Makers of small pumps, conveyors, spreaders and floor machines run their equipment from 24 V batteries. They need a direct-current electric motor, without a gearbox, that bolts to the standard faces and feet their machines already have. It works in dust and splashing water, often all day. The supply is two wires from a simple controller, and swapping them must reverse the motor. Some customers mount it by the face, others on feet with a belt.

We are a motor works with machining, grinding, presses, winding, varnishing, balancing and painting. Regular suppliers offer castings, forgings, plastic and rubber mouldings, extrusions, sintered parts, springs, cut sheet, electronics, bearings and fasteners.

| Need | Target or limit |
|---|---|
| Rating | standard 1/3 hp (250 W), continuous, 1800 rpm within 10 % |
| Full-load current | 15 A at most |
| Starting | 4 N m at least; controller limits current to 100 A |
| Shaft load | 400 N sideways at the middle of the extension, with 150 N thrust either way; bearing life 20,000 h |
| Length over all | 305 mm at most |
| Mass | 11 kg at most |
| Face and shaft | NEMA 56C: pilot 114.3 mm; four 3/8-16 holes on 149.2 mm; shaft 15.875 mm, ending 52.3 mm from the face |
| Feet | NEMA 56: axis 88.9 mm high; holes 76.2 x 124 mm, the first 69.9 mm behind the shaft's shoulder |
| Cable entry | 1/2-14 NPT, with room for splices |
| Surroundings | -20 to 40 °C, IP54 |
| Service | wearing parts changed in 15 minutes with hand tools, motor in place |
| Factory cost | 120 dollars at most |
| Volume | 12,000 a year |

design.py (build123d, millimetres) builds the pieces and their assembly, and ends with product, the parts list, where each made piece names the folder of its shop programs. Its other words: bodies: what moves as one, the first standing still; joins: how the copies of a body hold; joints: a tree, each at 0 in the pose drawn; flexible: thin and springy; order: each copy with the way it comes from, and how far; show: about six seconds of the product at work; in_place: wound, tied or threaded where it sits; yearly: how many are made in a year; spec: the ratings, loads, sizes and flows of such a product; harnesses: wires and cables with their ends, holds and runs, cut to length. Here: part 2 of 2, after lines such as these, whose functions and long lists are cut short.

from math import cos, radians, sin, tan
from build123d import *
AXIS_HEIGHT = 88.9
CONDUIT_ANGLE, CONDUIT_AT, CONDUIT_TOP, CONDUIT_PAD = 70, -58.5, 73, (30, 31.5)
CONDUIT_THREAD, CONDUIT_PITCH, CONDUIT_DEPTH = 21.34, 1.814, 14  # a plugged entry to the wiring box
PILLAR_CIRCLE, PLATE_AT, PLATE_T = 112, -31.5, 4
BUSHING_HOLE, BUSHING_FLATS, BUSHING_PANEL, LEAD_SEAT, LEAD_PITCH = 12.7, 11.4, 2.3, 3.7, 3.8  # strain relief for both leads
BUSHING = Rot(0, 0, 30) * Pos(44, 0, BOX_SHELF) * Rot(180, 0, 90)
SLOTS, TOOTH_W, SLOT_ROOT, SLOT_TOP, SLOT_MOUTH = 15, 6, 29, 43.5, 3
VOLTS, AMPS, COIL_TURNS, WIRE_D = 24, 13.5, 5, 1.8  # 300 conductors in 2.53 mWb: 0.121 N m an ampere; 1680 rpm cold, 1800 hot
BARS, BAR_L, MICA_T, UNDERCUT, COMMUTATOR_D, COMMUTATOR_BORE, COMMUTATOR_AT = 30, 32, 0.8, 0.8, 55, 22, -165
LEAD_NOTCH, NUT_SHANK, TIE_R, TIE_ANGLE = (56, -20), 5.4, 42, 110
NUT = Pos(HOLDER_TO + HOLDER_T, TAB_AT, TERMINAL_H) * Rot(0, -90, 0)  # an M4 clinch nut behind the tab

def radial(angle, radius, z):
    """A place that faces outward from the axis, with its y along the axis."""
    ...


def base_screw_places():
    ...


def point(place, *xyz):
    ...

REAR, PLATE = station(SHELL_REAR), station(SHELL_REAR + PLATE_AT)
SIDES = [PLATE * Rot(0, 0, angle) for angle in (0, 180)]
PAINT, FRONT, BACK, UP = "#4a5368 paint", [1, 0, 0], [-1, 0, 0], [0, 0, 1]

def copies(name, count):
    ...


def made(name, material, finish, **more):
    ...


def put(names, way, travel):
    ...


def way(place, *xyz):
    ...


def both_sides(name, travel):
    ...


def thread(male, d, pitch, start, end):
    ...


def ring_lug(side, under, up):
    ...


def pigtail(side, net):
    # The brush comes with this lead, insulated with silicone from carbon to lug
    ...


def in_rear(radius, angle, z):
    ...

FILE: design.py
def lead(side, net, colour, run, tail, **holds):
    """From a brush holder through its seat in the bushing."""
    seat = REAR * BUSHING * Pos((0.5 - side) * LEAD_PITCH, 0)
    return {"name": f"Lead {net}", "after": "Lead bushing-1",
            "ends": {"lug": ring_lug(side, 0, -1),
                     "tail": {"by": "open", "at": in_rear(tail, 70, -50), "out": way(REAR * Rot(0, 0, 70), 0, 1, 0)}},
            "holds": {**holds, "grip": {"by": "Lead bushing-1", "at": point(seat, 0, 0, -1.6), "along": BACK}},
            "runs": [["lug", *run, point(seat, 0, 0, -11), "grip", 85, point(seat, 0, 0, 8), in_rear(tail + 1, 55, -73), in_rear(tail, 86, -62), "tail"]],
            "wires": [[net, "lug.1", "tail.1", f"AWG14 silicone {colour}", AMPS]]}


# Swapping the leads reverses the motor. It has no protector: the supply is fused, and limited to 120 A so that a start spares the magnets
BEHIND_PLATE = PLATE_AT - PLATE_T - 2
TIE = {"tie": "Brush plate-1", "after": "Brush spring-2", "at": in_rear(TIE_R, TIE_ANGLE, BEHIND_PLATE), "along": way(REAR * Rot(0, 0, TIE_ANGLE), 0, -1, 0)}
leads = [lead(0, "A1", "red", [85, in_rear(50, -10, -50), in_rear(46, 12, -39)], 38),
         lead(1, "A2", "black", [55, in_rear(47, 145, -48), "tie", 78, *[in_rear(TIE_R, a, BEHIND_PLATE) for a in (70, 45)]], 46, tie=TIE)]

# Screws that are set with thread lock, and what they go into
LOCKED = [("Face screw", 2, "Retainer-1"), ("Through bolt", 2, "Drive shield-1"), ("Plate screw", 4, "Rear shield-1"), ("Base screw", 4, "Shell-1")]

product = {
    "name": "Permanent-magnet DC motor, 24 V 250 W, NEMA 56C",
    "yearly": 12000,
    "pieces": {
        **made("Shell", "mild steel S235", PAINT),
        **made("Drive shield", "aluminium A380", "aluminium"),
        **made("Rear shield", "aluminium A380", PAINT),
        **made("Seat ring", "mild steel S235", "bright steel"),
        **made("Box cover", "steel DC01", PAINT),
        **made("Box gasket", "foam", "black rubber"),
        **made("Base", "steel DC01", PAINT),
        **made("Brush cover", "PA6", "#2b2b2d plastic"),
        **made("Cover gasket", "foam", "black rubber"),
        **made("Rating label", "polyester film", "#dfe3ee plastic", flexible=True),
        **made("Warning label", "polyester film", "white plastic", flexible=True),
        **made("Magnet", "ceramic ferrite magnet", "#38383a plastic"),
        **made("Shaft", "steel C45", "bright steel"),
        **made("Core", "electrical steel M400-50A", "steel"),
        **made("Front sleeve", "insulation winding", "#efe8d2 plastic"),
        **made("Rear sleeve", "insulation winding", "#efe8d2 plastic"),
        **made("End insulator", "aramid paper", "#efe8d2 plastic"),
        **made("Slot liner", "aramid paper", "#efe8d2 plastic"),
        **made("Slot wedge", "aramid paper", "#efe8d2 plastic"),
        **made("Winding", "copper winding", "copper"),
        **made("Commutator bar", "copper ETP", "copper"),
        **made("Commutator mica", "mica sheet", "#8a7a5c plastic"),
        **made("Commutator hub", "bakelite", "#3a2418 plastic"),
        **made("Commutator bush", "mild steel S235", "bright steel"),
        **made("Retainer", "mild steel S235", "zinc steel"),
        **made("Through bolt", "cold-heading steel C10C", "zinc steel"),
        **made("Brush plate", "PPS-GF40", "#3a2418 plastic", set=True),
        **made("Brush holder", "brass C260", "brass"),
        **made("Brush spring", "stainless spring steel 301", "stainless steel", flexible=True),
        "Brush": {"bought": "copper-graphite carbon brush 8 x 16 x 22 with insulated pigtail, 24 V 15 A", "material": "graphite",
                  "finish": "#4a3f3a plastic", "grams": 12},
        "Bearing inner ring": {"bought": "BEARING 6203"},
        "Bearing outer ring": {"bought": "BEARING 6203"},
        "Wave washer": {"bought": "wave spring washer for bearing 6203, 39.6 x 33.2 x 0.5, 70 N", "material": "spring steel",
                        "finish": "bright steel", "grams": 1.4, "flexible": True},
        "Conduit plug": {"bought": "slotted conduit plug 1/2 NPT", "material": "zinc", "finish": PAINT, "grams": 25,
                         "threads": [thread(True, CONDUIT_THREAD, CONDUIT_PITCH, [0, 0, 0], [0, 0, -10])]},
        "Lead bushing": {"bought": "strain relief bushing, hole 12.7 x 11.4, flat cord 7.5 x 3.7", "material": "PA6",
                         "finish": "black plastic", "grams": 2},
        "Shim": {"bought": "shim ring 28 x 40 x 0.5, steel, DIN 988", "material": "steel", "finish": "bright steel", "grams": 2.5},
        "Lock washer": {"bought": "DIN137 M4"},
        "Plate washer": {"bought": "DIN137 M4"},
        "Face screw": {"bought": "ISO7045 M5x20"},
        "Plate screw": {"bought": "ISO7045 M4x12"},
        "Box screw": {"bought": "ISO7045 M4x10"},
        "Terminal screw": {"bought": "ISO7045 M4x6"},
        "Terminal nut": {"bought": "CLINCH M4"},
        "Base screw": {"bought": "ISO4017 M6x12"},
        "Base washer": {"bought": "ISO7089 M6"},
        "Rivet": {"bought": "RIVET 3x5.5"},
    },
    "bodies": {
        "frame": ["Shell-1"],
        "armature": ["Shaft-1", "Core-1", "Winding-1", "Commutator hub-1", "Commutator bush-1", "Front sleeve-1", "Rear sleeve-1",
                     *copies("End insulator", 2), *copies("Slot liner", SLOTS), *copies("Slot wedge", SLOTS),
                     *copies("Commutator bar", BARS), *copies("Commutator mica", BARS), *copies("Bearing inner ring", 2)],
    },
    "joins": [
        # The core's seat is knurled, and drawn smooth
        *[[name, "Shaft-1", "press"] for name in ("Core-1", "Commutator bush-1", *copies("Bearing inner ring", 2))],
        *[[name, "Shell-1", "glue"] for name in (*copies("Magnet", 2), "Rating label-1", "Warning label-1")],
        *[[name, "Core-1", "glue"] for name in copies("End insulator", 2) + copies("Slot liner", SLOTS) + copies("Slot wedge", SLOTS)],
        *[["Winding-1", name, "glue"] for name in ("End insulator-1", "Front sleeve-1", "Rear sleeve-1")],
        *[["Commutator hub-1", name, "overmould"] for name in (*copies("Commutator bar", BARS), *copies("Commutator mica", BARS), "Commutator bush-1")],
        ["Rear shield-1", "Seat ring-1", "overmould"],
        *[["Winding-1", name, "crimp"] for name in copies("Commutator bar", BARS)],
        *[["Brush plate-1", name, "stake"] for name in copies("Brush spring", 2)],
        *[[f"Terminal nut-{i}", f"Brush holder-{i}", "press"] for i in (1, 2)],
        *[[name, thread_in, "glue"] for piece, count, thread_in in LOCKED for name in copies(piece, count)],
        *[[name, "Rear shield-1", "snap"] for name in (*copies("Brush cover", 2), "Lead bushing-1")],
        *[[f"Cover gasket-{i}", f"Brush cover-{i}", "glue"] for i in (1, 2)],
        ["Box gasket-1", "Box cover-1", "glue"],
    ],
    "joints": [{"name": "shaft", "type": "hinge", "on": "frame", "moves": "armature", "at": [0, 0, AXIS_HEIGHT], "axis": FRONT}],
    "order": [
        # The hub is moulded round bars, mica and bush, and the rear shield cast round its ring, not slid on
        {"group": "commutator", "steps": [
            {"put": [*copies("Commutator bar", BARS), "Commutator bush-1"]}, put(copies("Commutator mica", BARS), FRONT, 40),
            put("Commutator hub-1", BACK, 40)]},
        # Before the bearings go on, the armature is varnished, its commutator skimmed on the journals, and the whole balanced
        {"group": "armature", "steps": [
            {"put": ["Shaft-1"]}, put("Core-1", BACK, 170), put("End insulator-1", FRONT, 120), put("End insulator-2", BACK, 120),
            put("Front sleeve-1", FRONT, 120), put("Rear sleeve-1", BACK, 120),
            put(copies("Slot liner", SLOTS), BACK, 70), put("@commutator", BACK, 80), {"put": ["Winding-1"], "in_place": "wound"},
            put(copies("Slot wedge", SLOTS), FRONT, 90), put("Retainer-1", FRONT, 80),
            put(["Bearing inner ring-1", "Bearing outer ring-1"], FRONT, 75), put(["Bearing inner ring-2", "Bearing outer ring-2"], BACK, 20)]},
        # An expanding fixture, keyed to the shell's notch, places the magnets and holds them while the epoxy cures
        {"group": "field", "steps": [{"put": ["Shell-1"]}, put(copies("Magnet", 2), FRONT, 100)]},
        *[{"group": f"holder {i}", "steps": [{"put": [f"Brush holder-{i}"]}, put(f"Terminal nut-{i}", way(side * NUT, 0, 0, 1), 25)]}
          for i, side in enumerate(SIDES, 1)],
        {"group": "brush gear", "steps": [
            {"put": ["Brush plate-1"]}, put("@holder 1", FRONT, 30), put("@holder 2", FRONT, 30), put(copies("Rivet", 4), FRONT, 30),
            put(copies("Brush spring", 2), FRONT, 30)]},
        {"group": "rear end", "steps": [
            {"put": ["Rear shield-1"]}, put("Seat ring-1", FRONT, 90), put("Shim-1", FRONT, 90), put("Wave washer-1", FRONT, 90),
            put("@brush gear", FRONT, 50), put(copies("Plate washer", 4), FRONT, 55), put(copies("Plate screw", 4), FRONT, 55),
            put("Lead bushing-1", BACK, 35)]},
        *[{"group": f"cover {i}", "steps": [{"put": [f"Brush cover-{i}"]}, put(f"Cover gasket-{i}", way(side, -1, 0, 0), 25)]}
          for i, side in enumerate(SIDES, 1)],
        {"group": "box cover", "steps": [{"put": ["Box cover-1"]}, put("Box gasket-1", FRONT, 10)]},
        {"put": ["Drive shield-1"]}, put("@armature", BACK, 90), put(copies("Face screw", 2), FRONT, 30),
        put("@field", BACK, 206), put("@rear end", BACK, 90), put(copies("Through bolt", 2), BACK, 221),
        # The brushes go in through the windows, as in service, while a hook lifts each spring's arm.
        # The lugs of lead and pigtail fill the gap under each lock washer; they go on with the screw, not after it
        *both_sides("Brush", 50), *both_sides("Lock washer", 25), *both_sides("Terminal screw", 25),
        put("@box cover", BACK, 15), put(copies("Box screw", 2), BACK, 20),
        put("@cover 1", [0, 1, 0], 30), put("@cover 2", [0, -1, 0], 30),
        put("Conduit plug-1", way(REAR * radial(CONDUIT_ANGLE, 0, 0), 0, 0, 1), 20), put("Base-1", [0, 0, -1], 30),
        *[put(name, way(place, 0, 0, 1), 30) for piece in ("Base washer", "Base screw") for name, place in zip(copies(piece, 4), base_screw_places())],
        put(["Rating label-1", "Warning label-1"], UP, 30),
    ],
    "harnesses": [pigtail(0, "A1"), pigtail(1, "A2"), *leads],
    "show": [{"move": {"shaft": 1440}, "seconds": 4, "steady": True}, {"move": {"shaft": 720}, "seconds": 2, "steady": True}],
    "spec": {"volts": VOLTS, "watts": VOLTS * AMPS, "size": [279.6, 164, None],
             "mates": [["Drive shield-1", "NEMA 56C motor", [0, 0, AXIS_HEIGHT], FRONT], ["Rear shield-1", "NPT 1/2"]],
             "loads": [{"joint": "shaft", "newton_metres": 1.32},
                       {"on": "Shaft-1", "newtons": 400, "way": [0, 0, -1], "at": [30, 0, AXIS_HEIGHT]}]},
}
